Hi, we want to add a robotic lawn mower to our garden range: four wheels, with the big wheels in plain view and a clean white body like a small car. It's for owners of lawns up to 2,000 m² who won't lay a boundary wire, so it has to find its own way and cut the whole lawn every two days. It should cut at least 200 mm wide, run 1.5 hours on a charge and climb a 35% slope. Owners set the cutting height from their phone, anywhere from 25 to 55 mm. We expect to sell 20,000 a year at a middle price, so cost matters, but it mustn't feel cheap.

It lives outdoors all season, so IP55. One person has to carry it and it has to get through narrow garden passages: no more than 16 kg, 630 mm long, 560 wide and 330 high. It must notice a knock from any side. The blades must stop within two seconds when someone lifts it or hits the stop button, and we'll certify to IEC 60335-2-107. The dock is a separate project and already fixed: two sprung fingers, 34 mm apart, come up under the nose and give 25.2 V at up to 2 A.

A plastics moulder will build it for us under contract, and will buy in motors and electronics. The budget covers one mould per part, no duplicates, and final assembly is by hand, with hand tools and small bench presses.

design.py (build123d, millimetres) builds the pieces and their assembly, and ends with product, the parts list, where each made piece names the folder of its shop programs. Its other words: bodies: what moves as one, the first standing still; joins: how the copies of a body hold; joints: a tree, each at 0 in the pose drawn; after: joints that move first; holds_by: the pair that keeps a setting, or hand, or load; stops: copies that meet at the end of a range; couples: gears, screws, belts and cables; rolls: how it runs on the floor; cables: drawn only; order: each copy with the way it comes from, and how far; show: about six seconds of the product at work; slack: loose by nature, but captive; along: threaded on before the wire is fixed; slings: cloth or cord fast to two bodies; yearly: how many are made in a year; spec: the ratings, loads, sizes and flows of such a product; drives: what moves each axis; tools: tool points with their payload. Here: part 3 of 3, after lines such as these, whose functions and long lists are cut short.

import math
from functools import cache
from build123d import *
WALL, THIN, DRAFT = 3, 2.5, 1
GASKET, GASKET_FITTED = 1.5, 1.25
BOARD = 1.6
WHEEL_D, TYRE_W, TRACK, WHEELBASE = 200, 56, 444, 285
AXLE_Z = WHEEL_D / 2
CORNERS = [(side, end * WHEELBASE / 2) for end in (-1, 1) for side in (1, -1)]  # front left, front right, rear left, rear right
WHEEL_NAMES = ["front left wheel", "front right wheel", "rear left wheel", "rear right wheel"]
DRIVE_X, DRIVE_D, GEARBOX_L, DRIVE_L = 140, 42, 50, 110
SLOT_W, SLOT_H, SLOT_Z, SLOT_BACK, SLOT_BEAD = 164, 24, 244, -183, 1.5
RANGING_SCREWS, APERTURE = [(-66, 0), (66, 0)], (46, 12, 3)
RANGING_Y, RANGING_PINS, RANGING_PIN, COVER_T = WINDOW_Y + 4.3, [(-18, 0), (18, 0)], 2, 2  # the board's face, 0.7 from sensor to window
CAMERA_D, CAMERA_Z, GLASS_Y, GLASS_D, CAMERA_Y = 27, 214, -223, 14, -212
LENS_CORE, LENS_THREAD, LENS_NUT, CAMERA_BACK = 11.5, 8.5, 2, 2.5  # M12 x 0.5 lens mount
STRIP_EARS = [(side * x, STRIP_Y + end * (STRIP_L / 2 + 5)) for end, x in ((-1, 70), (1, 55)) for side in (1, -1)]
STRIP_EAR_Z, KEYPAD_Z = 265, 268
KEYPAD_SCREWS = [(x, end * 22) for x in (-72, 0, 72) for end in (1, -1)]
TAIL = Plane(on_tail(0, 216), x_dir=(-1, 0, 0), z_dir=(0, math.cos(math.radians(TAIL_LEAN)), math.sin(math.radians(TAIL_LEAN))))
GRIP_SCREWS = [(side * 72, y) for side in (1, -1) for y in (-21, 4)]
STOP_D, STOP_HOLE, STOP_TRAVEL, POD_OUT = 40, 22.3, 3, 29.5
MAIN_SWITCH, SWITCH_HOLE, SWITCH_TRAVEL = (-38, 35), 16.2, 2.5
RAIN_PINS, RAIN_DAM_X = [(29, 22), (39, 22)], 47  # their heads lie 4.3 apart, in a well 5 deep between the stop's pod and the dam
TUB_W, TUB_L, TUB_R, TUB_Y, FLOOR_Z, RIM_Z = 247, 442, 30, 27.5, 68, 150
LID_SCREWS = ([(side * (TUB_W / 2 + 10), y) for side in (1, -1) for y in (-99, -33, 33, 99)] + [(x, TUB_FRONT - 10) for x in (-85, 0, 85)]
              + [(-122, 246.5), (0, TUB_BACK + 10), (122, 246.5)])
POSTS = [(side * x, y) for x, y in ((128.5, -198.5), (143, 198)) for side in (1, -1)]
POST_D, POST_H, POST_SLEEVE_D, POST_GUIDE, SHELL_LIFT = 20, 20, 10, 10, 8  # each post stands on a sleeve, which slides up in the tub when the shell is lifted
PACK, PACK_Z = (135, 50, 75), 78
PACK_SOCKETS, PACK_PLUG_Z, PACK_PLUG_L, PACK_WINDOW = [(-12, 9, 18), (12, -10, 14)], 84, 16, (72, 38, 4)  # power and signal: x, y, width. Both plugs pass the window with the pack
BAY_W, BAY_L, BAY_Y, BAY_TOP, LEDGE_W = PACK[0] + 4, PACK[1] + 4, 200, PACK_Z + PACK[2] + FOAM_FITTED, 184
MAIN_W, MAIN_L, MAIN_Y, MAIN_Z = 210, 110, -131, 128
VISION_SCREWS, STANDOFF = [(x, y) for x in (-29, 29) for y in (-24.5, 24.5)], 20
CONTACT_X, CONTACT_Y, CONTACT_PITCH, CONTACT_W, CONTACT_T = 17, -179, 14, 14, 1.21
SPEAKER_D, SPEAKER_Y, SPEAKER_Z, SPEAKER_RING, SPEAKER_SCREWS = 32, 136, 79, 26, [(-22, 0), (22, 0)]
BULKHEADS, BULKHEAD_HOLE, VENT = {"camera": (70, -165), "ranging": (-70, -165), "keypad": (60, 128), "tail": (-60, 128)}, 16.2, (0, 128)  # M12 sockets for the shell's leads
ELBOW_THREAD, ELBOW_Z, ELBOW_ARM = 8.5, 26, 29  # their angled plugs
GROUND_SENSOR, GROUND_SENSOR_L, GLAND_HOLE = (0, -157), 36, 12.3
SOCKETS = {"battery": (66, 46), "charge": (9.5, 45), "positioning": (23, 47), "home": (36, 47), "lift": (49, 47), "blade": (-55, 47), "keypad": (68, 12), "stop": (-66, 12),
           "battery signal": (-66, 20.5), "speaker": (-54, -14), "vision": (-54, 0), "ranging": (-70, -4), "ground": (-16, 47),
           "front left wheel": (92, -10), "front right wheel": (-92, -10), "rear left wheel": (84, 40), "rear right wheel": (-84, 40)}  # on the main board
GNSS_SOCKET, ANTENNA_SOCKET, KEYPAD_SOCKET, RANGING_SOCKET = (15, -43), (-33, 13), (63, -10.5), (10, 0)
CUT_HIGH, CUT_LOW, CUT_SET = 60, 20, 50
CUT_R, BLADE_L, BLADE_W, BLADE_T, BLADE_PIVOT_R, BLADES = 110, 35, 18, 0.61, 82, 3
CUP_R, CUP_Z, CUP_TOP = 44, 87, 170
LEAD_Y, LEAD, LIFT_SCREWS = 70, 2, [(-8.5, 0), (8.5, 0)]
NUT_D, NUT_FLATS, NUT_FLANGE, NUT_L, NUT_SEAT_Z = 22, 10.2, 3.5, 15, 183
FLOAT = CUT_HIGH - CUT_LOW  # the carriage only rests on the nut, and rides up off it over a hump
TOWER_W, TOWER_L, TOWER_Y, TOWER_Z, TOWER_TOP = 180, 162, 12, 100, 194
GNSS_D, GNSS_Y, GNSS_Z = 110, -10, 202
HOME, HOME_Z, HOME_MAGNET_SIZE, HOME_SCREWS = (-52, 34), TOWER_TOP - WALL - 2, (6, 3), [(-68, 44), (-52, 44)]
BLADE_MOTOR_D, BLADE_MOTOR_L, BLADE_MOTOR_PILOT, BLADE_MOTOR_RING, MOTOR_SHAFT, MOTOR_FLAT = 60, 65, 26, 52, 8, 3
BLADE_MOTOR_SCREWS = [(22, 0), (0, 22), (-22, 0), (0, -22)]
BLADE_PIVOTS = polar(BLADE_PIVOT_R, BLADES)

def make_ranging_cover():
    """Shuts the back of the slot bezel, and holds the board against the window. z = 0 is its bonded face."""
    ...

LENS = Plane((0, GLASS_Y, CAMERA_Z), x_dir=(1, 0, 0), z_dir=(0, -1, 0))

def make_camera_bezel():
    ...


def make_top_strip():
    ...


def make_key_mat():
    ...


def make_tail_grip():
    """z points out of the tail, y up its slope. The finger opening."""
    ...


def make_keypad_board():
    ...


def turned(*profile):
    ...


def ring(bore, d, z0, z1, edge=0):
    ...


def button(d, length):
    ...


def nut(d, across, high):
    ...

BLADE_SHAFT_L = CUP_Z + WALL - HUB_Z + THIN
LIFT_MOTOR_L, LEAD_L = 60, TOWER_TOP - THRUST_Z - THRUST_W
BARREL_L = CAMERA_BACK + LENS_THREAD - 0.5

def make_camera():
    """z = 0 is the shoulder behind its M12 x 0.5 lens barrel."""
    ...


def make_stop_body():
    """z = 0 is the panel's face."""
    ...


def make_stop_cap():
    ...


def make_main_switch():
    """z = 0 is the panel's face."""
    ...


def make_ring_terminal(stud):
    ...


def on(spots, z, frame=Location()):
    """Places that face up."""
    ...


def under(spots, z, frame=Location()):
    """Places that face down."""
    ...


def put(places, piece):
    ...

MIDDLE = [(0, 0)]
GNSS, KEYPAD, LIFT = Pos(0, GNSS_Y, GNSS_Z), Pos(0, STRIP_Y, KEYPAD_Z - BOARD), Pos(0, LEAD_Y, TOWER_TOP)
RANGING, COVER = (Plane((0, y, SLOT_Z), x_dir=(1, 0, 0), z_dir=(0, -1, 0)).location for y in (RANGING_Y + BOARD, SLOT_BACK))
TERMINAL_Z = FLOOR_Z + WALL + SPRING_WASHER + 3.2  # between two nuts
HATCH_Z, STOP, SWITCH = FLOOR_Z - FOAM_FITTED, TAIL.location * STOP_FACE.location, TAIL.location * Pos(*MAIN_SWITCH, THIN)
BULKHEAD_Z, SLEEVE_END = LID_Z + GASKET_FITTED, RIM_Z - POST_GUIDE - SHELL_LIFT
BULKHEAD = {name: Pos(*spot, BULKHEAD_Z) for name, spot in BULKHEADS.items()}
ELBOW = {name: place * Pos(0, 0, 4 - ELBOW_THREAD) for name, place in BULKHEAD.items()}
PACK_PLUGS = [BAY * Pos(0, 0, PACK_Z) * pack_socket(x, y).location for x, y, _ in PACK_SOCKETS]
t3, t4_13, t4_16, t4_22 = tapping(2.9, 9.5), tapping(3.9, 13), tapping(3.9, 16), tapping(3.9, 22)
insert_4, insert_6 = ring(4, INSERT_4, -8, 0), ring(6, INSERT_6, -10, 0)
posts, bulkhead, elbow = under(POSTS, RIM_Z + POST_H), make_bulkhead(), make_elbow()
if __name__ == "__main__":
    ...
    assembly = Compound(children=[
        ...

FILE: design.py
        COVER * make_ranging_cover(),  # Ranging cover-1
        *put(under(RANGING_SCREWS, -COVER_T, COVER), t3),  # Ranging screw
        make_camera_bezel(),  # Camera bezel-1
        LENS.location * turned((0, -1), (GLASS_D / 2, -1), (GLASS_D / 2, 0), (0, 0)),  # Lens cover-1
        LENS.location * Pos(0, 0, GLASS_Y - CAMERA_Y - CAMERA_BACK) * make_camera(),  # Camera-1
        LENS.location * Pos(0, 0, GLASS_Y - CAMERA_Y - LENS_NUT) * nut(12, 16, LENS_NUT),  # Camera nut-1
        make_top_strip(),  # Top strip-1
        make_key_mat(),  # Key mat-1
        KEYPAD * make_keypad_board(),  # Keypad board-1
        *put(under(KEYPAD_SCREWS, 0, KEYPAD), t3),  # Keypad screw
        *put(under(STRIP_EARS, STRIP_EAR_Z - THIN), t3),  # Strip screw
        TAIL.location * make_tail_grip(),  # Tail grip-1
        *put(under(GRIP_SCREWS, -WALL, TAIL.location), t4_16),  # Grip screw
        STOP * make_stop_body(),  # Stop switch-1
        STOP * make_stop_cap(),  # Stop cap-1
        STOP * Pos(0, 0, -THIN - 3) * nut(22, 25, 3),  # Stop nut-1
        SWITCH * make_main_switch(),  # Main switch-1
        SWITCH * turned((0, -0.5), (6, -0.5), (6, 2.3, 0.25), (0, 2.3)),  # Switch button-1
        SWITCH * Pos(0, 0, -THIN - WALL - 3) * nut(16, 18, 3),  # Switch nut-1
        *put(on(RAIN_PINS, THIN, TAIL.location), button(3, 12)),  # Rain pin
        *put(under(RAIN_PINS, -WALL, TAIL.location), make_ring_terminal(3)),  # Rain terminal
        *put(under(RAIN_PINS, -WALL - 0.8, TAIL.location), nut(3, 5.5, 2.4)),  # Rain nut
        *put(posts, insert_6),  # Post insert
        *put(posts, turned((0, -18), (2.3, -18), (3, -17.3), (3, 0), (9.7, 0), (9.7, 2), (0, 2))),  # Post stud
        *put(posts, turned((0, 2), (POST_D / 2, 2), (POST_D / 2, POST_H - 2), (4.7, POST_H - 2), (4.7, POST_H - 7), (0, POST_H - 7))),  # Post rubber
        *put(posts, turned((0, POST_H - 7), (4.7, POST_H - 7), (4.7, POST_H - 2), (9.7, POST_H - 2), (9.7, POST_H), (3, POST_H), (3, POST_H - 6), (0, POST_H - 6))),  # Post foot
        *put(on(POSTS, 0), ring(6.4, POST_SLEEVE_D, SLEEVE_END, RIM_Z)),  # Post sleeve
        *put(under(POSTS, SLEEVE_END), ring(6.4, 18, 0, 1.6)),  # Post washer
        *put(under(POSTS, SLEEVE_END - 1.6), button(6, 25)),  # Post screw
    ])


# ---------------------------------------------------------------- product
def copies(name, count, first=1):
    return [f"{name}-{k}" for k in range(first, first + count)]


def made(name, material, finish, **more):
    return {name: {"folder": name.lower().replace(" ", "_"), "material": material, "finish": finish, **more}}


def bought(what, material, finish, grams, **more):
    return {"bought": what, "material": material, "finish": finish, "grams": grams, **more}


def standard(size, *names, finish="stainless steel"):
    return {name: {"bought": size, "finish": finish} for name in names}


def thread(d, pitch, z0, z1, spots=MIDDLE, male=False):
    return [{"male": male, "d": d, "pitch": pitch, "from": [x, y, z0], "to": [x, y, z1]} for x, y in spots]


def step(names, way, travel=40):
    return {"put": [names] if isinstance(names, str) else names, "from": list(way), "travel": travel}


WHITE, BLACK, GLOSS, GREY = "#f1f0ea plastic", "#1b1c1e plastic", "#08080a plastic", "#36383c plastic"
UP, DOWN, AHEAD, ASTERN = (0, 0, 1), (0, 0, -1), (0, -1, 0), (0, 1, 0)
OUT_OF_TAIL, INTO_TAIL, OUT_OF_STOP, INTO_STOP = (tuple(plane.z_dir * way) for plane in (TAIL, Plane(STOP)) for way in (1, -1))
WHEEL_DRIVE = "brushless planetary gear motor 42 mm, 24 V 25 W, 60:1, 50 rpm, 3 N m, Hall sensors, shaft 10 with a hexagon of 8"
BLADE_DRIVE = "brushless motor 60 x 65, 24 V 95 W, 3000 rpm, 0.3 N m, Hall sensors, sealed 608 bearings and shaft seal, with spring-applied brake 38 x 28, 0.4 N m, coil 12 V 5 W"
LIFT_DRIVE = "gear motor 25 mm, 24 V 3 W, 100:1, 100 rpm, 0.2 N m, Hall counter, with lead screw Tr8 x 2 on a sliding flat"
BALL_BEARING = "sealed ball bearing 6001-2RS, 12 x 28 x 8"
POST = "rubber buffer mount 20 x 20 M6, stud 18 mm and tapped hole"
THRUST_BEARING = "sealed ball bearing 625-2RS, 5 x 16 x 5"
STOP_BUTTON = "emergency stop push button 22 mm, latching, low mushroom head 40 mm, 2 NC, 24 V 3 A, IP67"
SWITCH_BUTTON = "panel push button 16 mm, latching, flush, 3 A"
CODINGS = {"Camera": ("D, 4 pins", "250 V, 4 A"), "Ranging": ("B, 5 pins", "60 V, 4 A"), "Keypad": ("A, 5 pins", "60 V, 4 A"), "Tail": ("A, 8 pins", "30 V, 2 A")}  # no plug fits another's socket

pieces = {
    **made("Main shell", "ASA", WHITE), **made("Rear shell", "ASA", WHITE), **made("Top strip", "ASA", "#4d4a50 plastic"), **made("Key mat", "silicone", "black rubber"),
    **made("Left insert", "PC", GLOSS), **made("Right insert", "PC", GLOSS), **made("Slot bezel", "PC", GLOSS), **made("Window", "PC", "#101216 plastic"),
    **made("Camera bezel", "PC", GLOSS, threads=[{"male": False, "d": 12, "pitch": 0.5, "from": [0, CAMERA_Y, CAMERA_Z], "to": [0, GLASS_Y + 2.5, CAMERA_Z]}]),
    **made("Light barrier", "silicone", "black rubber"), **made("Ranging cover", "PC", BLACK),
    **made("Nose insert", "PP", GLOSS), **made("Tail grip", "PA6-GF30", BLACK),
    **made("Rim", "PP-GF30", BLACK), **made("Tyre", "rubber EPDM", "black rubber"), **made("Hub cap", "ABS", "chrome"), **made("Wheel insert", "sintered stainless steel", "steel"),
    **made("Wheel shaft", "stainless steel 303", "stainless steel"), **made("Bearing housing", "aluminium A380", "black paint"), **made("Bearing spacer", "PA6-GF30", BLACK),  # the wheel shafts are of cold-drawn bar
    **made("Hatch gasket", "foam", "black rubber"),  # closed-cell EPDM
    **made("Main seal", "silicone", "#c9ccd0 plastic"),  # 30 Shore A
    **made("Tub", "PP-GF30", BLACK), **made("Lid", "PC-ABS", GREY), **made("Battery hatch", "PP-GF30", GREY), **made("Battery strap", "stainless steel 304", "stainless steel"),
    **made("Charging contact", "phosphor bronze", "nickel"), **made("Lift tower", "PP-GF30", "#5b5e63 plastic"), **made("Motor cup", "PBT-GF30", GREY),
    **made("Bellows", "rubber EPDM", "black rubber"), **made("Shield", "PP-GF30", BLACK),
    **made("Side guard", "PP-GF30", BLACK), **made("Disc hub", "aluminium A380", "aluminium"), **made("Cutting disc", "PA6-GF30", GREY),
    **made("Blade", "stainless steel 420", "stainless steel"),
    **made("Main board", "FR4", "green"), **made("Positioning board", "FR4", "green"), **made("Keypad board", "FR4", "green"), **made("Ranging board", "FR4", "black"),
    "Wheel motor": bought(WHEEL_DRIVE, "steel and copper", "black paint", 330),
    "Wheel gearbox": bought(WHEEL_DRIVE, "steel and zinc", "steel", 350),
    "Gearbox shaft": bought(WHEEL_DRIVE, "steel C45", "steel", 12),
    "Blade motor": bought(BLADE_DRIVE, "aluminium, steel and copper", "aluminium", 885, threads=thread(4, 0.7, 0, -9, BLADE_MOTOR_SCREWS)),
    "Blade motor shaft": bought(BLADE_DRIVE, "stainless steel", "steel", 11, threads=thread(4, 0.7, BLADE_SHAFT_L, BLADE_SHAFT_L - 10)),
    "Lift motor": bought(LIFT_DRIVE, "steel and copper", "zinc steel", 105, threads=thread(3, 0.5, 0, 5, LIFT_SCREWS)),
    "Lead screw": bought(LIFT_DRIVE, "stainless steel 304", "steel", 34, threads=thread(8, LEAD, -3, -LEAD_L, male=True)),
    "Lead nut": bought("trapezoidal nut Tr8 x 2 with flatted flange 22 x 10.2, brass", "brass", "brass", 8, threads=thread(8, LEAD, 0, -NUT_L)),
    "Thrust outer ring": bought(THRUST_BEARING, "bearing steel 100Cr6", "steel", 3.6),
    "Thrust inner ring": bought(THRUST_BEARING, "bearing steel 100Cr6", "steel", 1.4),
    "Guide rod": bought("precision guide shaft 8 h6 x 125, hardened and ground", "stainless steel 420", "stainless steel", 49),
    "Guide bush": bought("sintered bronze flanged bush ISO 2795 8 x 12 x 8, flange 16 x 2", "sintered bronze", "bronze", 4.6),
    "Battery pack": bought("lithium-ion battery pack 6S2P 18650, 21.6 V 6 Ah, with protection board and thermistor", "cells in a PC-ABS case", "#22355c plastic", 780),
    "Pack plug": bought("keyed power plug, 2 poles, 30 A", "PA6 and brass", "yellow plastic", 3),
    "Pack signal plug": bought("keyed signal plug, 4 poles, 2 A", "PA6 and brass", "white plastic", 1.5),
    "Pack pad": bought("self-adhesive foam pad 25 x 25 x 3, closed-cell EPDM", "foam", "black rubber", 0.2),
    "Vision computer": bought("vision computer module 85 x 56, 5 V 5 W, with WLAN, Bluetooth, 4G and heat sink", "FR4 and aluminium", "#2a2d30 paint", 85),
    "Camera": bought("sealed camera module, 5 V 0.8 W, lens barrel M12 x 0.5", "aluminium and glass", "#39414f paint", 24, threads=thread(12, 0.5, 0, BARREL_L, male=True)),
    "Camera nut": bought("lens lock nut M12 x 0.5", "aluminium", "black paint", 0.6, threads=thread(12, 0.5, 0, LENS_NUT)),
    "Lens cover": bought("cover glass 14 x 1", "glass", "clear", 0.4),
    "Antenna": bought("active GNSS dual-band patch antenna 50 x 12, self-adhesive, with filters and 28 dB amplifier, 3.3 V 15 mA, U.FL lead", "ceramic", "#e6dfcf plastic", 70),
    "Ground sensor": bought("sealed ultrasonic distance sensor M12 x 1.5, 20 to 250 mm, 5 V 0.1 W, IP67", "PBT", "black plastic", 8, threads=thread(12, 1.5, 0, -GROUND_SENSOR_L, male=True)),
    "Speaker": bought("waterproof loudspeaker 32 x 5 with two ears, 32 ohm, 0.5 W", "steel and film", "zinc steel", 6),
    "Home switch": bought("flange-mount reed switch 23 x 14 x 6, 24 V 0.5 A", "PBT", "black plastic", 3),
    "Stop switch": bought(STOP_BUTTON, "PA6", "black plastic", 22, threads=thread(22, 1, 0, -24, male=True)),
    "Stop cap": bought(STOP_BUTTON, "PA6", "#c0281e plastic", 8),
    "Stop nut": bought("panel nut M22 x 1", "brass", "nickel", 4, threads=thread(22, 1, 0, 3)),
    "Main switch": bought(SWITCH_BUTTON, "stainless steel 304", "stainless steel", 13.7, threads=thread(16, 1, 0, -15, male=True)),
    "Switch button": bought(SWITCH_BUTTON, "stainless steel 304", "stainless steel", 2.3),
    "Switch nut": bought("panel nut M16 x 1", "brass", "nickel", 2.4, threads=thread(16, 1, 0, 3)),
    **{f"{name} socket": bought(f"circular connector M12 {coding}, panel, front mount, {rating}", "brass, nickel plated", "nickel", 21,
                                threads=thread(16, 1.5, 0, -15, male=True) + thread(12, 1, 4, -5)) for name, (coding, rating) in CODINGS.items()},
    **{f"{name} plug": bought(f"right-angle M12 sensor plug, coding {coding}, with screw terminals, {rating}", "PA6 and brass", "black plastic", 23, threads=thread(12, 1, 0, ELBOW_THREAD, male=True))
       for name, (coding, rating) in CODINGS.items()},
    "Socket seal": bought("sealing washer M16, 20 x 1.5, EPDM", "rubber EPDM", "black rubber", 0.2),
    "Socket nut": bought("panel nut M16 x 1.5", "brass", "nickel", 2.8, threads=thread(16, 1.5, 0, 3)),
    "Pressure vent": bought("membrane vent plug M12 x 1.5, IP67", "PA6", "#8c8f94 plastic", 3, threads=thread(12, 1.5, 0, -8, male=True)),
    "Gland seal": bought("gland sealing washer M12, 16 x 1.5, EPDM", "rubber EPDM", "black rubber", 0.1),
    "Gland nut": bought("gland lock nut M12 x 1.5", "PA6", "black plastic", 0.6, threads=thread(12, 1.5, 0, 3)),

    "Standoff": bought("hexagon standoff M3 x 20, tapped through", "brass", "brass", 3, threads=thread(3, 0.5, 0, STANDOFF)),
    "Post stud": bought(POST, "zinc steel", "zinc steel", 8.6, threads=thread(6, 1, 0, -18, male=True)),
    "Post rubber": bought(POST, "rubber, 55 shore a", "black", 5.6, flexible=True),
    "Post foot": bought(POST, "zinc steel", "zinc steel", 5.8, threads=thread(6, 1, POST_H, POST_H - 6)),
    "Post sleeve": bought("spacer sleeve 10 x 6.4 x 18", "stainless steel 304", "stainless steel", 6.6),
    "Post washer": bought("large washer ISO 7093 M6", "stainless steel 304", "stainless steel", 2.8),
    "Contact screw": bought("sealing screw M4 x 14, pan head with O-ring groove", "stainless steel 304", "stainless steel", 2.2, threads=thread(4, 0.7, 0, -14, male=True)),
    "Lip seal": bought("rotary shaft seal 12 x 22 x 7, type AS, nbr", "rubber", "black rubber", 4.1),
    "Shaft circlip": bought("shaft circlip DIN 471 12 x 1, groove 11.5 x 1.1", "spring steel", "blackened spring steel", 0.5, flexible=True),
    "Bore circlip": bought("bore circlip DIN 472 28 x 1.2, groove 29.4 x 1.3", "spring steel", "blackened spring steel", 1.8, flexible=True),
    "Wheel washer": bought("heavy washer DIN 7349 M6, 17 x 3", "stainless steel 304", "stainless steel", 4.6),
    "Hub washer": bought("large washer ISO 7093 M4", "stainless steel 304", "stainless steel", 0.8),
    "Blade screw": bought("mower blade shoulder screw 6 x 1.5, M4 x 7, with thread lock", "stainless steel 420", "stainless steel", 2.4, threads=thread(4, 0.7, 0, -7, male=True)),
    "Ring terminal": bought("ring terminal M4, 1.5 mm2", "copper", "tin", 1),
    "Rain terminal": bought("ring terminal M3, 1.5 mm2", "copper", "tin", 1),
    "Lower tie": bought("cable tie 4.8 x 370, nylon, 220 N", "PA6", "white plastic", 2, flexible=True),
    "Upper tie": bought("cable tie 4.8 x 370, nylon, 220 N", "PA6", "white plastic", 2, flexible=True),
    "Bearing outer ring": bought(BALL_BEARING, "bearing steel 100Cr6", "steel", 14),
    "Bearing inner ring": bought(BALL_BEARING, "bearing steel 100Cr6", "steel", 7),
    **standard("ORING 3.5x1.5", "Contact seal", finish="black rubber"), **standard("ORING 30x1.5", "Housing seal", finish="black rubber"),
    **standard("ORING 52x1.5", "Blade motor seal", finish="black rubber"), **standard("ORING 26x1.5", "Speaker seal", finish="black rubber"),
    **standard("ORING 42x2", "Drive seal", finish="black rubber"), **standard("ORING 4x1", "Head seal", finish="black rubber"), **standard("DIN137 M4", "Contact washer"),
    **standard("MAGNET 6x3", "Home magnet", finish="nickel"), **standard("MAGNET 12x6", "Knock magnet", "Lift magnet", finish="nickel"),
    **standard("INSERT M4x8", "Bay insert", "Blade insert", finish="brass"), **standard("INSERT M6x10", "Post insert", "Nose boss insert", finish="brass"),
    **standard("TAPPING 2.9x9.5", "Board screw", "Home screw", "Ranging screw", "Keypad screw", "Strip screw", "Speaker screw"),
    **standard("TAPPING 3.9x13", "Tower screw", "Shield screw", "Guard screw", "Seam screw"),
    **standard("TAPPING 3.9x16", "Grip screw"), **standard("TAPPING 3.9x22", "Lid screw", "Drive screw"),
    **standard("ISO7380 M3x6 with locking patch", "Standoff screw", "Lift motor screw"), **standard("ISO7380 M3x12 with locking patch", "Rain pin"),
    **standard("ISO7380 M4x8 with locking patch", "Strap screw", "Hub screw"), **standard("ISO7380 M4x10 with locking patch", "Blade motor screw"),
    **standard("ISO7380 M4x12", "Hatch screw"), **standard("ISO7380 M6x25 with locking patch", "Post screw"),
    **standard("ISO7380 M6x12 with locking patch", "Nose screw"), **standard("ISO7089 M6", "Nose washer"),  # tightened to 1 N m
    **standard("ISO7380 M6x16 with locking patch", "Wheel screw"),  # tightened to 5 N m
    **standard("ISO4026 M4x6 with locking patch", "Hub set screw"),
    **standard("ISO4032 M4", "Contact nut"), **standard("ISO4032 M3", "Rain nut"),
}

bodies = {
    "chassis": ["Tub-1"],
    "shell": [  # on a knock it also gives up to 4.5 any way on its rubber posts
        *[f"{piece}-1" for piece in ("Main shell", "Rear shell", "Knock magnet", "Lift magnet", "Nose insert", "Left insert", "Right insert", "Slot bezel", "Window", "Light barrier",
                                     "Ranging board", "Ranging cover", "Camera bezel", "Lens cover", "Camera", "Camera nut", "Top strip", "Key mat", "Keypad board", "Tail grip",
                                     "Stop switch", "Stop nut", "Main switch", "Switch nut")],
        *[name for piece in ("Nose boss insert", "Nose washer", "Nose screw", "Ranging screw", "Rain pin", "Rain terminal", "Rain nut") for name in copies(piece, 2)],
        *[name for piece in ("Seam screw", "Strip screw", "Grip screw", "Post insert", "Post stud", "Post rubber", "Post foot", "Post sleeve", "Post washer", "Post screw")
          for name in copies(piece, 4)], *copies("Keypad screw", len(KEYPAD_SCREWS))],
    **{name: [f"{piece}-{k}" for piece in ("Rim", "Tyre", "Wheel insert", "Hub cap", "Wheel washer", "Wheel screw", "Wheel shaft", "Gearbox shaft", "Bearing spacer", "Shaft circlip")]
       + copies("Bearing inner ring", 2, 2 * k - 1) for k, name in enumerate(WHEEL_NAMES, 1)},
    "lift screw": ["Lead screw-1", "Thrust inner ring-1"],
    "lift nut": ["Lead nut-1"],
    "stop button": ["Stop cap-1"],
    "main switch": ["Switch button-1"],
    "carriage": ["Motor cup-1", "Home magnet-1", "Upper tie-1", "Blade motor-1", "Blade motor seal-1", "Shield-1", *copies("Guide bush", 4),
                 *copies("Blade motor screw", 4), *copies("Shield screw", 4), *copies("Side guard", 2), *copies("Guard screw", 4)],
    "disc": ["Cutting disc-1", "Disc hub-1", "Blade motor shaft-1", "Hub set screw-1", "Hub washer-1", *copies("Hub screw", 5), *copies("Blade insert", BLADES), *copies("Blade screw", BLADES)],
    **{f"blade {k}": [f"Blade-{k}"] for k in range(1, BLADES + 1)},
}

joins = [
    # The inserts are knurled, and set with heat
    *[[name, "Tub-1", "press"] for name in copies("Bay insert", 8)], *[[name, "Cutting disc-1", "press"] for name in copies("Blade insert", BLADES)],
    *[[f"Post insert-{k}", "Main shell-1" if k < 3 else "Rear shell-1", "press"] for k in range(1, 5)], *[[name, "Main shell-1", "press"] for name in copies("Nose boss insert", 2)],
    *[[name, "Motor cup-1", "glue"] for name in [*copies("Guide bush", 4), "Home magnet-1"]],  # the bushes are bonded in line, on two mandrels
    *[[name, "Main shell-1", "glue"] for name in ("Left insert-1", "Right insert-1", "Slot bezel-1", "Camera bezel-1", "Knock magnet-1", "Lift magnet-1")],
    ["Window-1", "Slot bezel-1", "glue"], ["Lens cover-1", "Camera bezel-1", "glue"], *[[name, "Battery pack-1", "glue"] for name in copies("Pack pad", 2)],
    ["Ranging cover-1", "Slot bezel-1", "glue"], ["Antenna-1", "Positioning board-1", "glue"],
    ["Thrust inner ring-1", "Lead screw-1", "glue"],  # a slip fit with retaining compound, which spares the gear motor a press
    *[[name, "Battery pack-1", "press"] for name in ("Pack plug-1", "Pack signal plug-1")],  # pushed into their sockets
    ["Bellows-1", "Tub-1", "press"], ["Lower tie-1", "Bellows-1", "clamp"],  # the cuff is stretched over the collar, and the tie squeezes it there
    ["Upper tie-1", "Motor cup-1", "tie"],  # it squeezes the upper cuff onto the cup
    *[join for k in range(1, 5) for join in ([f"Wheel insert-{k}", f"Rim-{k}", "overmould"], [f"Hub cap-{k}", f"Rim-{k}", "snap"],
                                             [f"Tyre-{k}", f"Rim-{k}", "press"],  # stretched on over the keys
                                             [f"Lip seal-{k}", f"Bearing housing-{k}", "press"],
                                             [f"Bore circlip-{k}", f"Bearing housing-{k}", "snap"], [f"Shaft circlip-{k}", f"Wheel shaft-{k}", "snap"])],
    *[[f"Bearing inner ring-{k}", f"Wheel shaft-{(k + 1) // 2}", "press"] for k in range(1, 9)],  # the outer rings slide into an H7 bore, between shoulder and circlip
]


def drive_steps(k, side):
    """A drive unit is built aside, then screwed to the tub. Each bearing is pressed onto the loose shaft by its inner ring; the rest slides together."""
    out, back = (side, 0, 0), (-side, 0, 0)
    bearing = lambda n: [f"Bearing outer ring-{n}", f"Bearing inner ring-{n}"]
    return [
        {"group": f"spindle {k}", "steps": [{"put": [f"Wheel shaft-{k}"]}, step(bearing(2 * k - 1), out, 70), step(f"Bearing spacer-{k}", out, 60), step(bearing(2 * k), out, 50),
                                            step(f"Shaft circlip-{k}", out)]},
        {"group": f"housing {k}", "steps": [{"put": [f"Bearing housing-{k}"]}, step(f"@spindle {k}", back, 100), step(f"Bore circlip-{k}", back), step(f"Lip seal-{k}", out)]},
        {"group": f"drive {k}", "steps": [{"put": [f"Wheel motor-{k}", f"Wheel gearbox-{k}", f"Gearbox shaft-{k}"]}, step(f"Housing seal-{k}", out), step(f"@housing {k}", out),
                                          step(f"Drive seal-{k}", back, 120)]},
        step(f"@drive {k}", out, 140), step(copies("Drive screw", 4, 4 * k - 3), out, 80)]


def wheel_steps(k, side):
    out = (side, 0, 0)
    return [{"group": f"wheel {k}", "steps": [{"put": [f"Wheel insert-{k}"]}, step(f"Rim-{k}", out, 60), step(f"Tyre-{k}", (-side, 0, 0), 70)]},
            step(f"@wheel {k}", out, 60), step(f"Wheel washer-{k}", out), step(f"Wheel screw-{k}", out), step(f"Hub cap-{k}", out)]


order = [
    {"put": ["Tub-1"]}, step(copies("Bay insert", 8), DOWN), step("Speaker seal-1", UP, 100), step("Speaker-1", UP, 100), step(copies("Speaker screw", 2), UP, 100),
    step(copies("Contact seal", 4), DOWN), step(copies("Charging contact", 2), DOWN),
    step(copies("Head seal", 4), DOWN), step(copies("Contact screw", 4), DOWN), step(copies("Contact washer", 4), UP, 100), step(copies("Contact nut", 4), UP, 100),
    step(copies("Ring terminal", 2), UP, 100), step(copies("Contact nut", 2, 5), UP, 100),
    step("Gland seal-2", DOWN), step("Ground sensor-1", DOWN, 60), step("Gland nut-2", UP, 100), step(copies("Guide rod", 2), UP, 80),
    {"group": "carriage", "steps": [
        {"put": ["Motor cup-1"]}, step(copies("Guide bush", 2), UP), step(copies("Guide bush", 2, 3), DOWN, 80), step("Home magnet-1", UP), step("Lead nut-1", DOWN, 100),
        step("Blade motor seal-1", UP, 100), step(["Blade motor-1", "Blade motor shaft-1"], UP, 130), step(copies("Blade motor screw", 4), DOWN),
        step("Disc hub-1", DOWN), step("Hub set screw-1", (1, 0, 0), 90), step("Hub washer-1", DOWN), step("Hub screw-1", DOWN), step("Bellows-1", DOWN, 110),
        {"put": ["Upper tie-1"], "in_place": "tied"}]},
    {"group": "lift", "steps": [{"put": ["Lift tower-1"]}, step(["Lift motor-1", "Lead screw-1"], UP, 110), step(copies("Lift motor screw", 2), DOWN, 110),
                                step("Home switch-1", UP), step(copies("Home screw", 2), UP),
                                step("@carriage", DOWN, 120),  # the motor winds the lead screw into its nut
                                step(["Thrust outer ring-1", "Thrust inner ring-1"], DOWN, 60)]},
    step("@lift", UP, 175), step(copies("Tower screw", 4), UP, 110), {"put": ["Lower tie-1"], "in_place": "tied"},
    *[s for k, (side, _) in enumerate(CORNERS, 1) for s in drive_steps(k, side)],
    {"group": "boards", "steps": [{"put": ["Main board-1"]}, step(copies("Standoff", 4), UP), step(copies("Standoff screw", 4), DOWN), step("Vision computer-1", UP),
                                  step(copies("Standoff screw", 4, 5), UP)]},
    step("@boards", UP, 140), {"group": "positioning", "steps": [{"put": ["Positioning board-1"]}, step("Antenna-1", UP)]}, step("@positioning", UP, 70),
    step(copies("Board screw", 10), UP, 140), step("Main seal-1", UP, 120),
    {"group": "lid", "steps": [{"put": ["Lid-1"]}, step(["Gland seal-1", *copies("Socket seal", 4)], UP), step(["Pressure vent-1", *[f"{name} socket-1" for name in CODINGS]], UP),
                               step(["Gland nut-1", *copies("Socket nut", 4)], DOWN)]},
    step("@lid", UP, 130), step(copies("Lid screw", len(LID_SCREWS)), UP),  # the sockets' tails are plugged into the boards as the lid comes down
    {"group": "pack", "steps": [{"put": ["Battery pack-1"]}, step(copies("Pack pad", 2), UP),  # it is plugged under the hatch, on the bights of its leads
                                step("Pack plug-1", (1, 0, 0), 80), step("Pack signal plug-1", (-1, 0, 0), 80)]},
    step("@pack", DOWN, 110), step("Battery strap-1", DOWN), step(copies("Strap screw", 2), DOWN), step("Hatch gasket-1", DOWN), step("Battery hatch-1", DOWN),
    step(copies("Hatch screw", 6), DOWN),
    {"group": "keypad", "steps": [{"put": ["Top strip-1"]}, step("Key mat-1", DOWN), step("Keypad board-1", DOWN), step(copies("Keypad screw", 6), DOWN)]},
    {"group": "sensor", "steps": [{"put": ["Ranging cover-1"]}, step("Ranging board-1", AHEAD), step("Light barrier-1", AHEAD)]},
    {"group": "ranging", "steps": [{"put": ["Slot bezel-1"]}, step("Window-1", AHEAD), step("@sensor", ASTERN), step(copies("Ranging screw", 2), ASTERN)]},
    {"group": "grip", "steps": [{"put": ["Tail grip-1"]}, step(["Stop switch-1", "Stop cap-1"], OUT_OF_STOP, 60), step("Stop nut-1", INTO_STOP, 60)]},
    {"group": "shell", "steps": [
        {"put": ["Main shell-1"]}, step([*copies("Post insert", 2), *copies("Nose boss insert", 2), "Knock magnet-1", "Lift magnet-1"], DOWN, 170),
        step("Left insert-1", (1, 0, 0), 90), step("Right insert-1", (-1, 0, 0), 90), step("@ranging", AHEAD, 100), step("Camera bezel-1", AHEAD, 60), step("Lens cover-1", AHEAD, 50),
        {"group": "camera", "steps": [{"put": ["Camera-1"]}, step("Camera nut-1", AHEAD)]}, step("@camera", ASTERN, 420),
        step("Rear shell-1", DOWN, 220), step(copies("Seam screw", 4), DOWN, 130), step(copies("Post insert", 2, 3), DOWN, 110), step("@keypad", DOWN, 220),
        step(copies("Strip screw", 4), DOWN, 200), step("@grip", OUT_OF_TAIL, 60), step(copies("Grip screw", 4), INTO_TAIL, 60),
        step(["Main switch-1", "Switch button-1", *copies("Rain pin", 2)], OUT_OF_TAIL, 70), step(copies("Rain terminal", 2), INTO_TAIL, 60),
        step(["Switch nut-1", *copies("Rain nut", 2)], INTO_TAIL, 60),
        *[step([f"Post stud-{k}", f"Post rubber-{k}", f"Post foot-{k}"], DOWN, 120) for k in range(1, 5)]]},
    step([f"{name} plug-1" for name in CODINGS], UP, 90),  # on the bights of their leads, while the shell hangs over the lid
    step("@shell", UP, 220), *[step(copies(piece, 4), DOWN, 100) for piece in ("Post sleeve", "Post washer", "Post screw")],
    step("Nose insert-1", DOWN, 80), step(copies("Nose washer", 2), DOWN, 90), step(copies("Nose screw", 2), DOWN, 90),
    step("Shield-1", DOWN), step(copies("Shield screw", 4), DOWN),
    {"group": "disc", "steps": [{"put": ["Cutting disc-1"]}, step(copies("Blade insert", BLADES), DOWN), step(copies("Blade", BLADES), DOWN), step(copies("Blade screw", BLADES), DOWN)]},
    step("@disc", DOWN), step(copies("Hub screw", 4, 2), DOWN), step(copies("Side guard", 2), DOWN), step(copies("Guard screw", 4), DOWN),
    *[s for k, (side, _) in enumerate(CORNERS, 1) for s in wheel_steps(k, side)],
]


def lead(d, *corners, colour="black rubber"):
    """A cable in straight runs, bent at 3.3 diameters. A corner is x, y, z, and its body if that is not the chassis."""
    points, owners = [Vector(c[:3]) for c in corners], [c[3] if c[3:] else "chassis" for c in corners]
    ways = [(b - a).normalized() for a, b in zip(points, points[1:])]
    through = [(owners[0], points[0], ways[0])]
    for owner, point, before, after in zip(owners[1:], points[1:], ways, ways[1:]):
        reach = 3.3 * d * math.tan(math.radians(before.get_angle(after)) / 2)
        through += [(owner, point - before * reach, before), (owner, point + after * reach, after)]
    return {"d": d, "finish": colour, "through": [[owner, list(point), list(way)] for owner, point, way in [*through, (owners[-1], points[-1], ways[-1])]]}


def socket(name, z, beside=0):
    """The last run of a cable, from the height z down into its socket on the main board."""
    x, y = SOCKETS[name]
    return (x + beside, MAIN_Y + y, z), (x + beside, MAIN_Y + y, MAIN_Z + BOARD)


def world(frame, *point):
    return tuple((frame * Pos(*point)).position)


def on_shell(*corners):
    return [(*corner, "shell") for corner in corners]


def into_elbow(name, run):
    """The last run of one of the shell's leads, from behind into its angled plug."""
    return world(ELBOW[name], 0, ELBOW_ARM + run, ELBOW_Z), world(ELBOW[name], 0, ELBOW_ARM, ELBOW_Z)


def from_bulkhead(name):
    """The first run of a socket's tail, down from its solder cups."""
    return world(BULKHEAD[name], 0, 0, -19), (*BULKHEADS[name], TAIL_RUN)


END_X, MOTOR_TOP, CHASE_X, FALL_Y = DRIVE_X - DRIVE_L, CUP_Z + WALL + BLADE_MOTOR_L + CUT_SET - CUT_HIGH, 110, -76
PLUG_Z, TOP_RUN, SHELL_LEAD, VISION_Z = PACK_Z + PACK_PLUG_Z, TOWER_TOP + 3, 4.8, MAIN_Z + 2 * BOARD + STANDOFF + 3
REED_Y, CHARGE_Z, TAIL_RUN, BIGHT_Z, BIGHT_Y = HOME_SCREWS[0][1] - 7.5, TERMINAL_Z + 2.2, 154, 176, 233
POWER_Y, SIGNAL_Y = (BAY_Y + y for _, y, _ in PACK_SOCKETS)

# Rails:
#   pack        21.6 V (25.2 V full), 3.6 A mean, 14 A peak, from the battery through 2 x 2.5 mm2 and the 15 A fuse F1
#   drives      the pack's voltage behind transistor Q2 and changeover relay K1 (16 A), each held on by its own contact of the stop button. R2 drains Q2's
#               output, so that K1 closes without current; then Q2 charges the rail's 870 uF with 0.8 A. The controller measures the rail, and so tries both
#               at each start. When K1 drops, it puts 1.8 ohm across this rail: the motors brake into it, which alone would bring the disc from 2700 to under 200 rpm in 2 s
#               without the controller. K1's coil is of 12 V, behind R4, so that it pulls in warm from an empty pack (18 V)
#   blade brake from Q2's output through transistor Q4, which K1's contact of the stop button also holds on, so that the brake grips without the controller.
#               Q4 chops the voltage to 12 V to lift the brake, and then to 7 V, which holds it off with 2 W
#   tail feed   from pack or dock through the 0.2 A resettable fuse F3 to the main switch, which enables U2 and feeds the stop button. Off, the mower draws 0.05 mA
#   5 V, 2 A    step-down converter U2: vision computer, camera, Hall sensors, ground sensor, speaker amplifier, positioning board and its antenna
#   3.3 V, 0.3 A  regulator U3: controller U1, inertial unit U4, keys, rain pins, thermistor, and through resettable fuse F4 the ranging board
#   charge      25.2 V 2 A from the dock, through the two contacts, fuse F2, transistor Q3 and diode D3 to the pack. The controller opens Q3 when the pack
#               is full, under 0 C or over 45 C
# Loads and inputs:
#   wheel motors   U11 to U14 (2.5 A), each held by its shunt and comparator to 1.7 A, or 5 N m; a cable of 3 x 0.5 mm2 for the phases and 5 cores for the Hall sensors
#   blade motor    U15 (8 A), 5.6 A at 0.4 N m; 3 x 0.75 mm2, 5 Hall cores and 2 for the brake, with a loop for the lift's travel
#   lift motor     bridge U16, limited to 0.24 A, which keeps the push on the upper stop to about 230 N; 2 cores, and 3 for its Hall counter
#   Hall lines     all 16 are open collectors, each with 4.7 kohm to 3.3 V and 2.2 nF to ground on the main board
#   main switch, stop button and rain pins, 6 cores through the rear right socket; keypad, 5 cores through the rear left one
#   camera, 4 cores through the front left socket to the vision computer; ranging board, 4 cores on a bus of its own through the front right one
#   positioning board, 7 cores: its three-axis Hall sensor feels a knock from any side, and it and a second one feel the shell lifted
#   ground sensor, 3 cores: it feels the mower lifted by its wheels or tub. Lifting, or a tilt that U4 feels, opens Q2 and K1 as the stop button does
#   home switch and speaker, 2 cores each; pack thermistor and gauge, 4 cores; vision computer, 4 cores
# No two of the small plugs on the main board are alike. The leads of the pack, the lid and the shell have bights, so that each can be drawn out far enough to be unplugged.
cables = [
    *[lead(5, (side * END_X, -152.5, AXLE_Z), (side * 13, -152.5, AXLE_Z), (side * 13, -117, AXLE_Z), (side * 115.5, -117, AXLE_Z), (side * 115.5, -117, 152), *socket(name, 152))
      for name, side in zip(WHEEL_NAMES[:2], (1, -1))],
    *[lead(5, (side * END_X, WHEELBASE / 2, 110), (side * 13, WHEELBASE / 2, 110), (side * 13, WHEELBASE / 2, 149), (side * CHASE_X, 100, 149), (side * CHASE_X, -60, 149),
           *socket(name, 149)) for name, side in zip(WHEEL_NAMES[2:], (1, -1))],
    *[lead(3.4, world(PACK_PLUGS[0], k, 0, PACK_PLUG_L), (50 - k, POWER_Y + k, PLUG_Z), (50 - k, BIGHT_Y + k, PLUG_Z), (CHASE_X + k, BIGHT_Y + k, PLUG_Z), (CHASE_X + k, -66 - k, PLUG_Z),
           *socket("battery", PLUG_Z + 2.2 - k, k), colour=colour) for k, colour in ((2.5, "red rubber"), (-2.5, "black rubber"))],
    lead(3.4, world(PACK_PLUGS[1], 0, 0, PACK_PLUG_L), (-50, SIGNAL_Y, PLUG_Z), (-50, BIGHT_Y, PLUG_Z), (-CHASE_X, BIGHT_Y, PLUG_Z), (-CHASE_X, -72, PLUG_Z), *socket("battery signal", PLUG_Z)),
    *[lead(2.2, (side * CONTACT_X, CONTACT_Y + CONTACT_PITCH + 17, CHARGE_Z), (side * CONTACT_X, -124, CHARGE_Z), (11 + 2 * side, -100, 108), (11 + 2 * side, -70, 108),
           (11 + 2 * side, -70, 146), *socket("charge", 146, 2 * side), colour=colour) for side, colour in ((1, "red rubber"), (-1, "black rubber"))],
    lead(2.4, (*GROUND_SENSOR, FLOOR_Z - GASKET_FITTED + GROUND_SENSOR_L), (*GROUND_SENSOR, 118), (-16, -110, 118), (-16, -68, 118), (-16, -68, 150), *socket("ground", 150)),
    lead(5, (0, -24, MOTOR_TOP, "carriage"), (0, -24, MOTOR_TOP + 26, "carriage"), (0, -80, MOTOR_TOP + 26, "carriage"), *socket("blade", 160)),
    lead(3, (11, LEAD_Y, 249), (24, LEAD_Y, 249), (24, LEAD_Y, TOP_RUN), (62, 50, TOP_RUN), (49, FALL_Y, TOP_RUN), (49, FALL_Y, 170), *socket("lift", 150)),
    lead(2.2, (HOME_SCREWS[0][0] + 19.5, REED_Y, TOP_RUN + 1), (-20, REED_Y, TOP_RUN + 1), (18, -50, TOP_RUN), (36, FALL_Y, TOP_RUN), (36, FALL_Y, 170), *socket("home", 150)),
    lead(3.4, world(GNSS, *GNSS_SOCKET, BOARD + 2), (GNSS_SOCKET[0], FALL_Y, GNSS_Z + BOARD + 2), (GNSS_SOCKET[0], FALL_Y, 170), *socket("positioning", 150)),
    lead(1.1, *[world(GNSS, x, y, BOARD + z) for x, y, z in ((-21, ANTENNA_SOCKET[1], 5), (*ANTENNA_SOCKET, 5), (*ANTENNA_SOCKET, 0))]),
    *[lead(1.4, (k, SPEAKER_Y, SPEAKER_Z + 5), (k, SPEAKER_Y, 168 + k), (-104, 98, 168 + k), (-104, -80, 168 + k), *socket("speaker", 168 + k, k), colour=colour)
      for k, colour in ((1, "red rubber"), (-1, "black rubber"))],
    lead(3.4, (-41, MAIN_Y, VISION_Z), *socket("vision", VISION_Z)),
    *[lead(3, *from_bulkhead(name), (side * 15, -168, TAIL_RUN), (side * 15, -168, BIGHT_Z), *end)
      for name, side, end in (("camera", 1, [(62, MAIN_Y, BIGHT_Z), (62, MAIN_Y, VISION_Z), (41, MAIN_Y, VISION_Z)]), ("ranging", -1, socket("ranging", BIGHT_Z)))],
    *[lead(3, *from_bulkhead(name), (side * 98, 96, TAIL_RUN), (side * 98, -82, TAIL_RUN), *socket(end, TAIL_RUN)) for name, side, end in (("keypad", 1, "keypad"), ("tail", -1, "stop"))],
    lead(SHELL_LEAD, *on_shell((0, CAMERA_Y + CAMERA_BACK + 20, CAMERA_Z), (0, -104, CAMERA_Z)), *into_elbow("camera", 32)),
    lead(SHELL_LEAD, *on_shell(world(RANGING, *RANGING_SOCKET, 0), (RANGING_SOCKET[0], -104, SLOT_Z)), *into_elbow("ranging", 32)),
    lead(SHELL_LEAD, *on_shell(world(KEYPAD, *KEYPAD_SOCKET, 0), world(KEYPAD, *KEYPAD_SOCKET, -42), (105, 180, 224)), (105, 215, 205), *into_elbow("keypad", 58)),
    lead(SHELL_LEAD, *on_shell(world(STOP, 0, 0, -34), world(STOP, 0, 0, -56), (-105, 225, 205)), (-105, 190, 205), *into_elbow("tail", 33)),
    *[lead(1.5, *on_shell(*[world(TAIL.location, x, y - down, z) for down, z in ((17, -WALL - 2.2), (24, -WALL - 2.2), (24, 15 - x))], world(STOP, 9, 0, -x / 4 - 23)), colour="yellow rubber")
      for x, y in RAIN_PINS],
    *[lead(1.5, *on_shell(world(SWITCH, x, 0, -33), world(SWITCH, x, 0, -43), world(SWITCH, x, -27, -43 - x / 2), world(STOP, -9, x / 2, -31)), colour="red rubber") for x in (-4, 4)],
]

product = {
    "name": "Four-wheeled robotic lawn mower",
    "yearly": 20000,
    "pieces": pieces,
    "bodies": bodies,
    "joins": joins,
    "joints": [
        *[{"name": name, "type": "hinge", "on": "chassis", "moves": name, "at": [side * TRACK / 2, y, AXLE_Z], "axis": [1, 0, 0]} for name, (side, y) in zip(WHEEL_NAMES, CORNERS)],
        {"name": "cutting height", "type": "slide", "on": "chassis", "moves": "lift nut", "at": [0, LEAD_Y, CUP_TOP], "axis": [0, 0, 1], "range": [CUT_LOW - CUT_SET, CUT_HIGH - CUT_SET]},
        {"name": "deck float", "type": "slide", "on": "lift nut", "moves": "carriage", "at": [0, 0, CUP_TOP], "axis": [0, 0, 1], "range": [0, FLOAT],
         "after": {"cutting height": CUT_LOW - CUT_SET}, "holds_by": "load"},  # a hump lifts the deck off its nut, and it falls back
        {"name": "shell lift", "type": "slide", "on": "chassis", "moves": "shell", "at": [0, 0, RIM_Z], "axis": [0, 0, 1], "range": [0, SHELL_LIFT], "holds_by": "hand"},
        {"name": "lift screw", "type": "hinge", "on": "chassis", "moves": "lift screw", "at": [0, LEAD_Y, TOWER_TOP], "axis": [0, 0, 1]},
        {"name": "disc", "type": "hinge", "on": "carriage", "moves": "disc", "at": [0, 0, CUT_SET], "axis": [0, 0, 1]},
        *[{"name": f"blade {k}", "type": "hinge", "on": "disc", "moves": f"blade {k}", "at": [x, y, CUT_SET], "axis": [0, 0, 1], "slack": True} for k, (x, y) in enumerate(BLADE_PIVOTS, 1)],
        {"name": "stop button", "type": "slide", "on": "shell", "moves": "stop button", "at": list(STOP.position), "axis": list(INTO_STOP), "range": [0, STOP_TRAVEL],
         "holds_by": ["Stop switch-1", "Stop cap-1"]},
        {"name": "main switch", "type": "slide", "on": "shell", "moves": "main switch", "at": list(SWITCH.position), "axis": list(INTO_TAIL), "range": [0, SWITCH_TRAVEL],
         "holds_by": ["Main switch-1", "Switch button-1"]},
    ],
    "stops": [{"joint": "cutting height", "at": CUT_LOW - CUT_SET, "between": ["Guide bush-3", "Tub-1"]},
              {"joint": "cutting height", "at": CUT_HIGH - CUT_SET, "between": ["Guide bush-1", "Lift tower-1"]},
              {"joint": "deck float", "at": 0, "between": ["Motor cup-1", "Lead nut-1"]}, {"joint": "deck float", "at": FLOAT, "between": ["Guide bush-1", "Lift tower-1"]},
              {"joint": "shell lift", "at": 0, "between": ["Post foot-1", "Tub-1"]}, {"joint": "shell lift", "at": SHELL_LIFT, "between": ["Post washer-1", "Tub-1"]}],
    "couples": [{"follows": "lift screw", "drive": "cutting height", "ratio": -360 / LEAD, "between": ["Lead screw-1", "Lead nut-1"]}],
    "slings": [["Bellows-1", "chassis", "carriage"]],  # a rubber bellows, which folds through the whole travel and is never taut
    "drives": [  # speeds at the pack's 21.6 V
        *[{"joint": name, "by": [f"Wheel gearbox-{k}", f"Gearbox shaft-{k}"], "rated": 3, "peak": 5, "speed": 270} for k, name in enumerate(WHEEL_NAMES, 1)],
        {"joint": "cutting height", "by": ["Lift motor-1", "Lead screw-1"], "rated": 100, "peak": 230, "speed": 3},
        {"joint": "disc", "by": ["Blade motor-1", "Blade motor shaft-1"], "rated": 0.3, "peak": 0.4, "speed": 16200}],
    "tools": [{"on": "Cutting disc-1", "at": [0, 0, CUT_SET], "payload_kg": 0}],
    "rolls": {"along": [0, -1, 0], "wheels": [[name, f"Tyre-{k}"] for k, name in enumerate(WHEEL_NAMES, 1)]},
    "cables": cables,
    "order": order,
    "show": [{"move": {"cutting height": CUT_LOW - CUT_SET + 5, "disc": 720}, "seconds": 1.5},
             {"move": {"roll": 630, "disc": 4320}, "seconds": 3, "steady": True},
             {"move": {"cutting height": CUT_HIGH - CUT_SET, "roll": 315, "disc": 5040}, "seconds": 1.5}],
    "spec": {"grams": 14500, "volts": 21.6, "watts": 77, "ip": 55, "run_hours": 1.5},
}
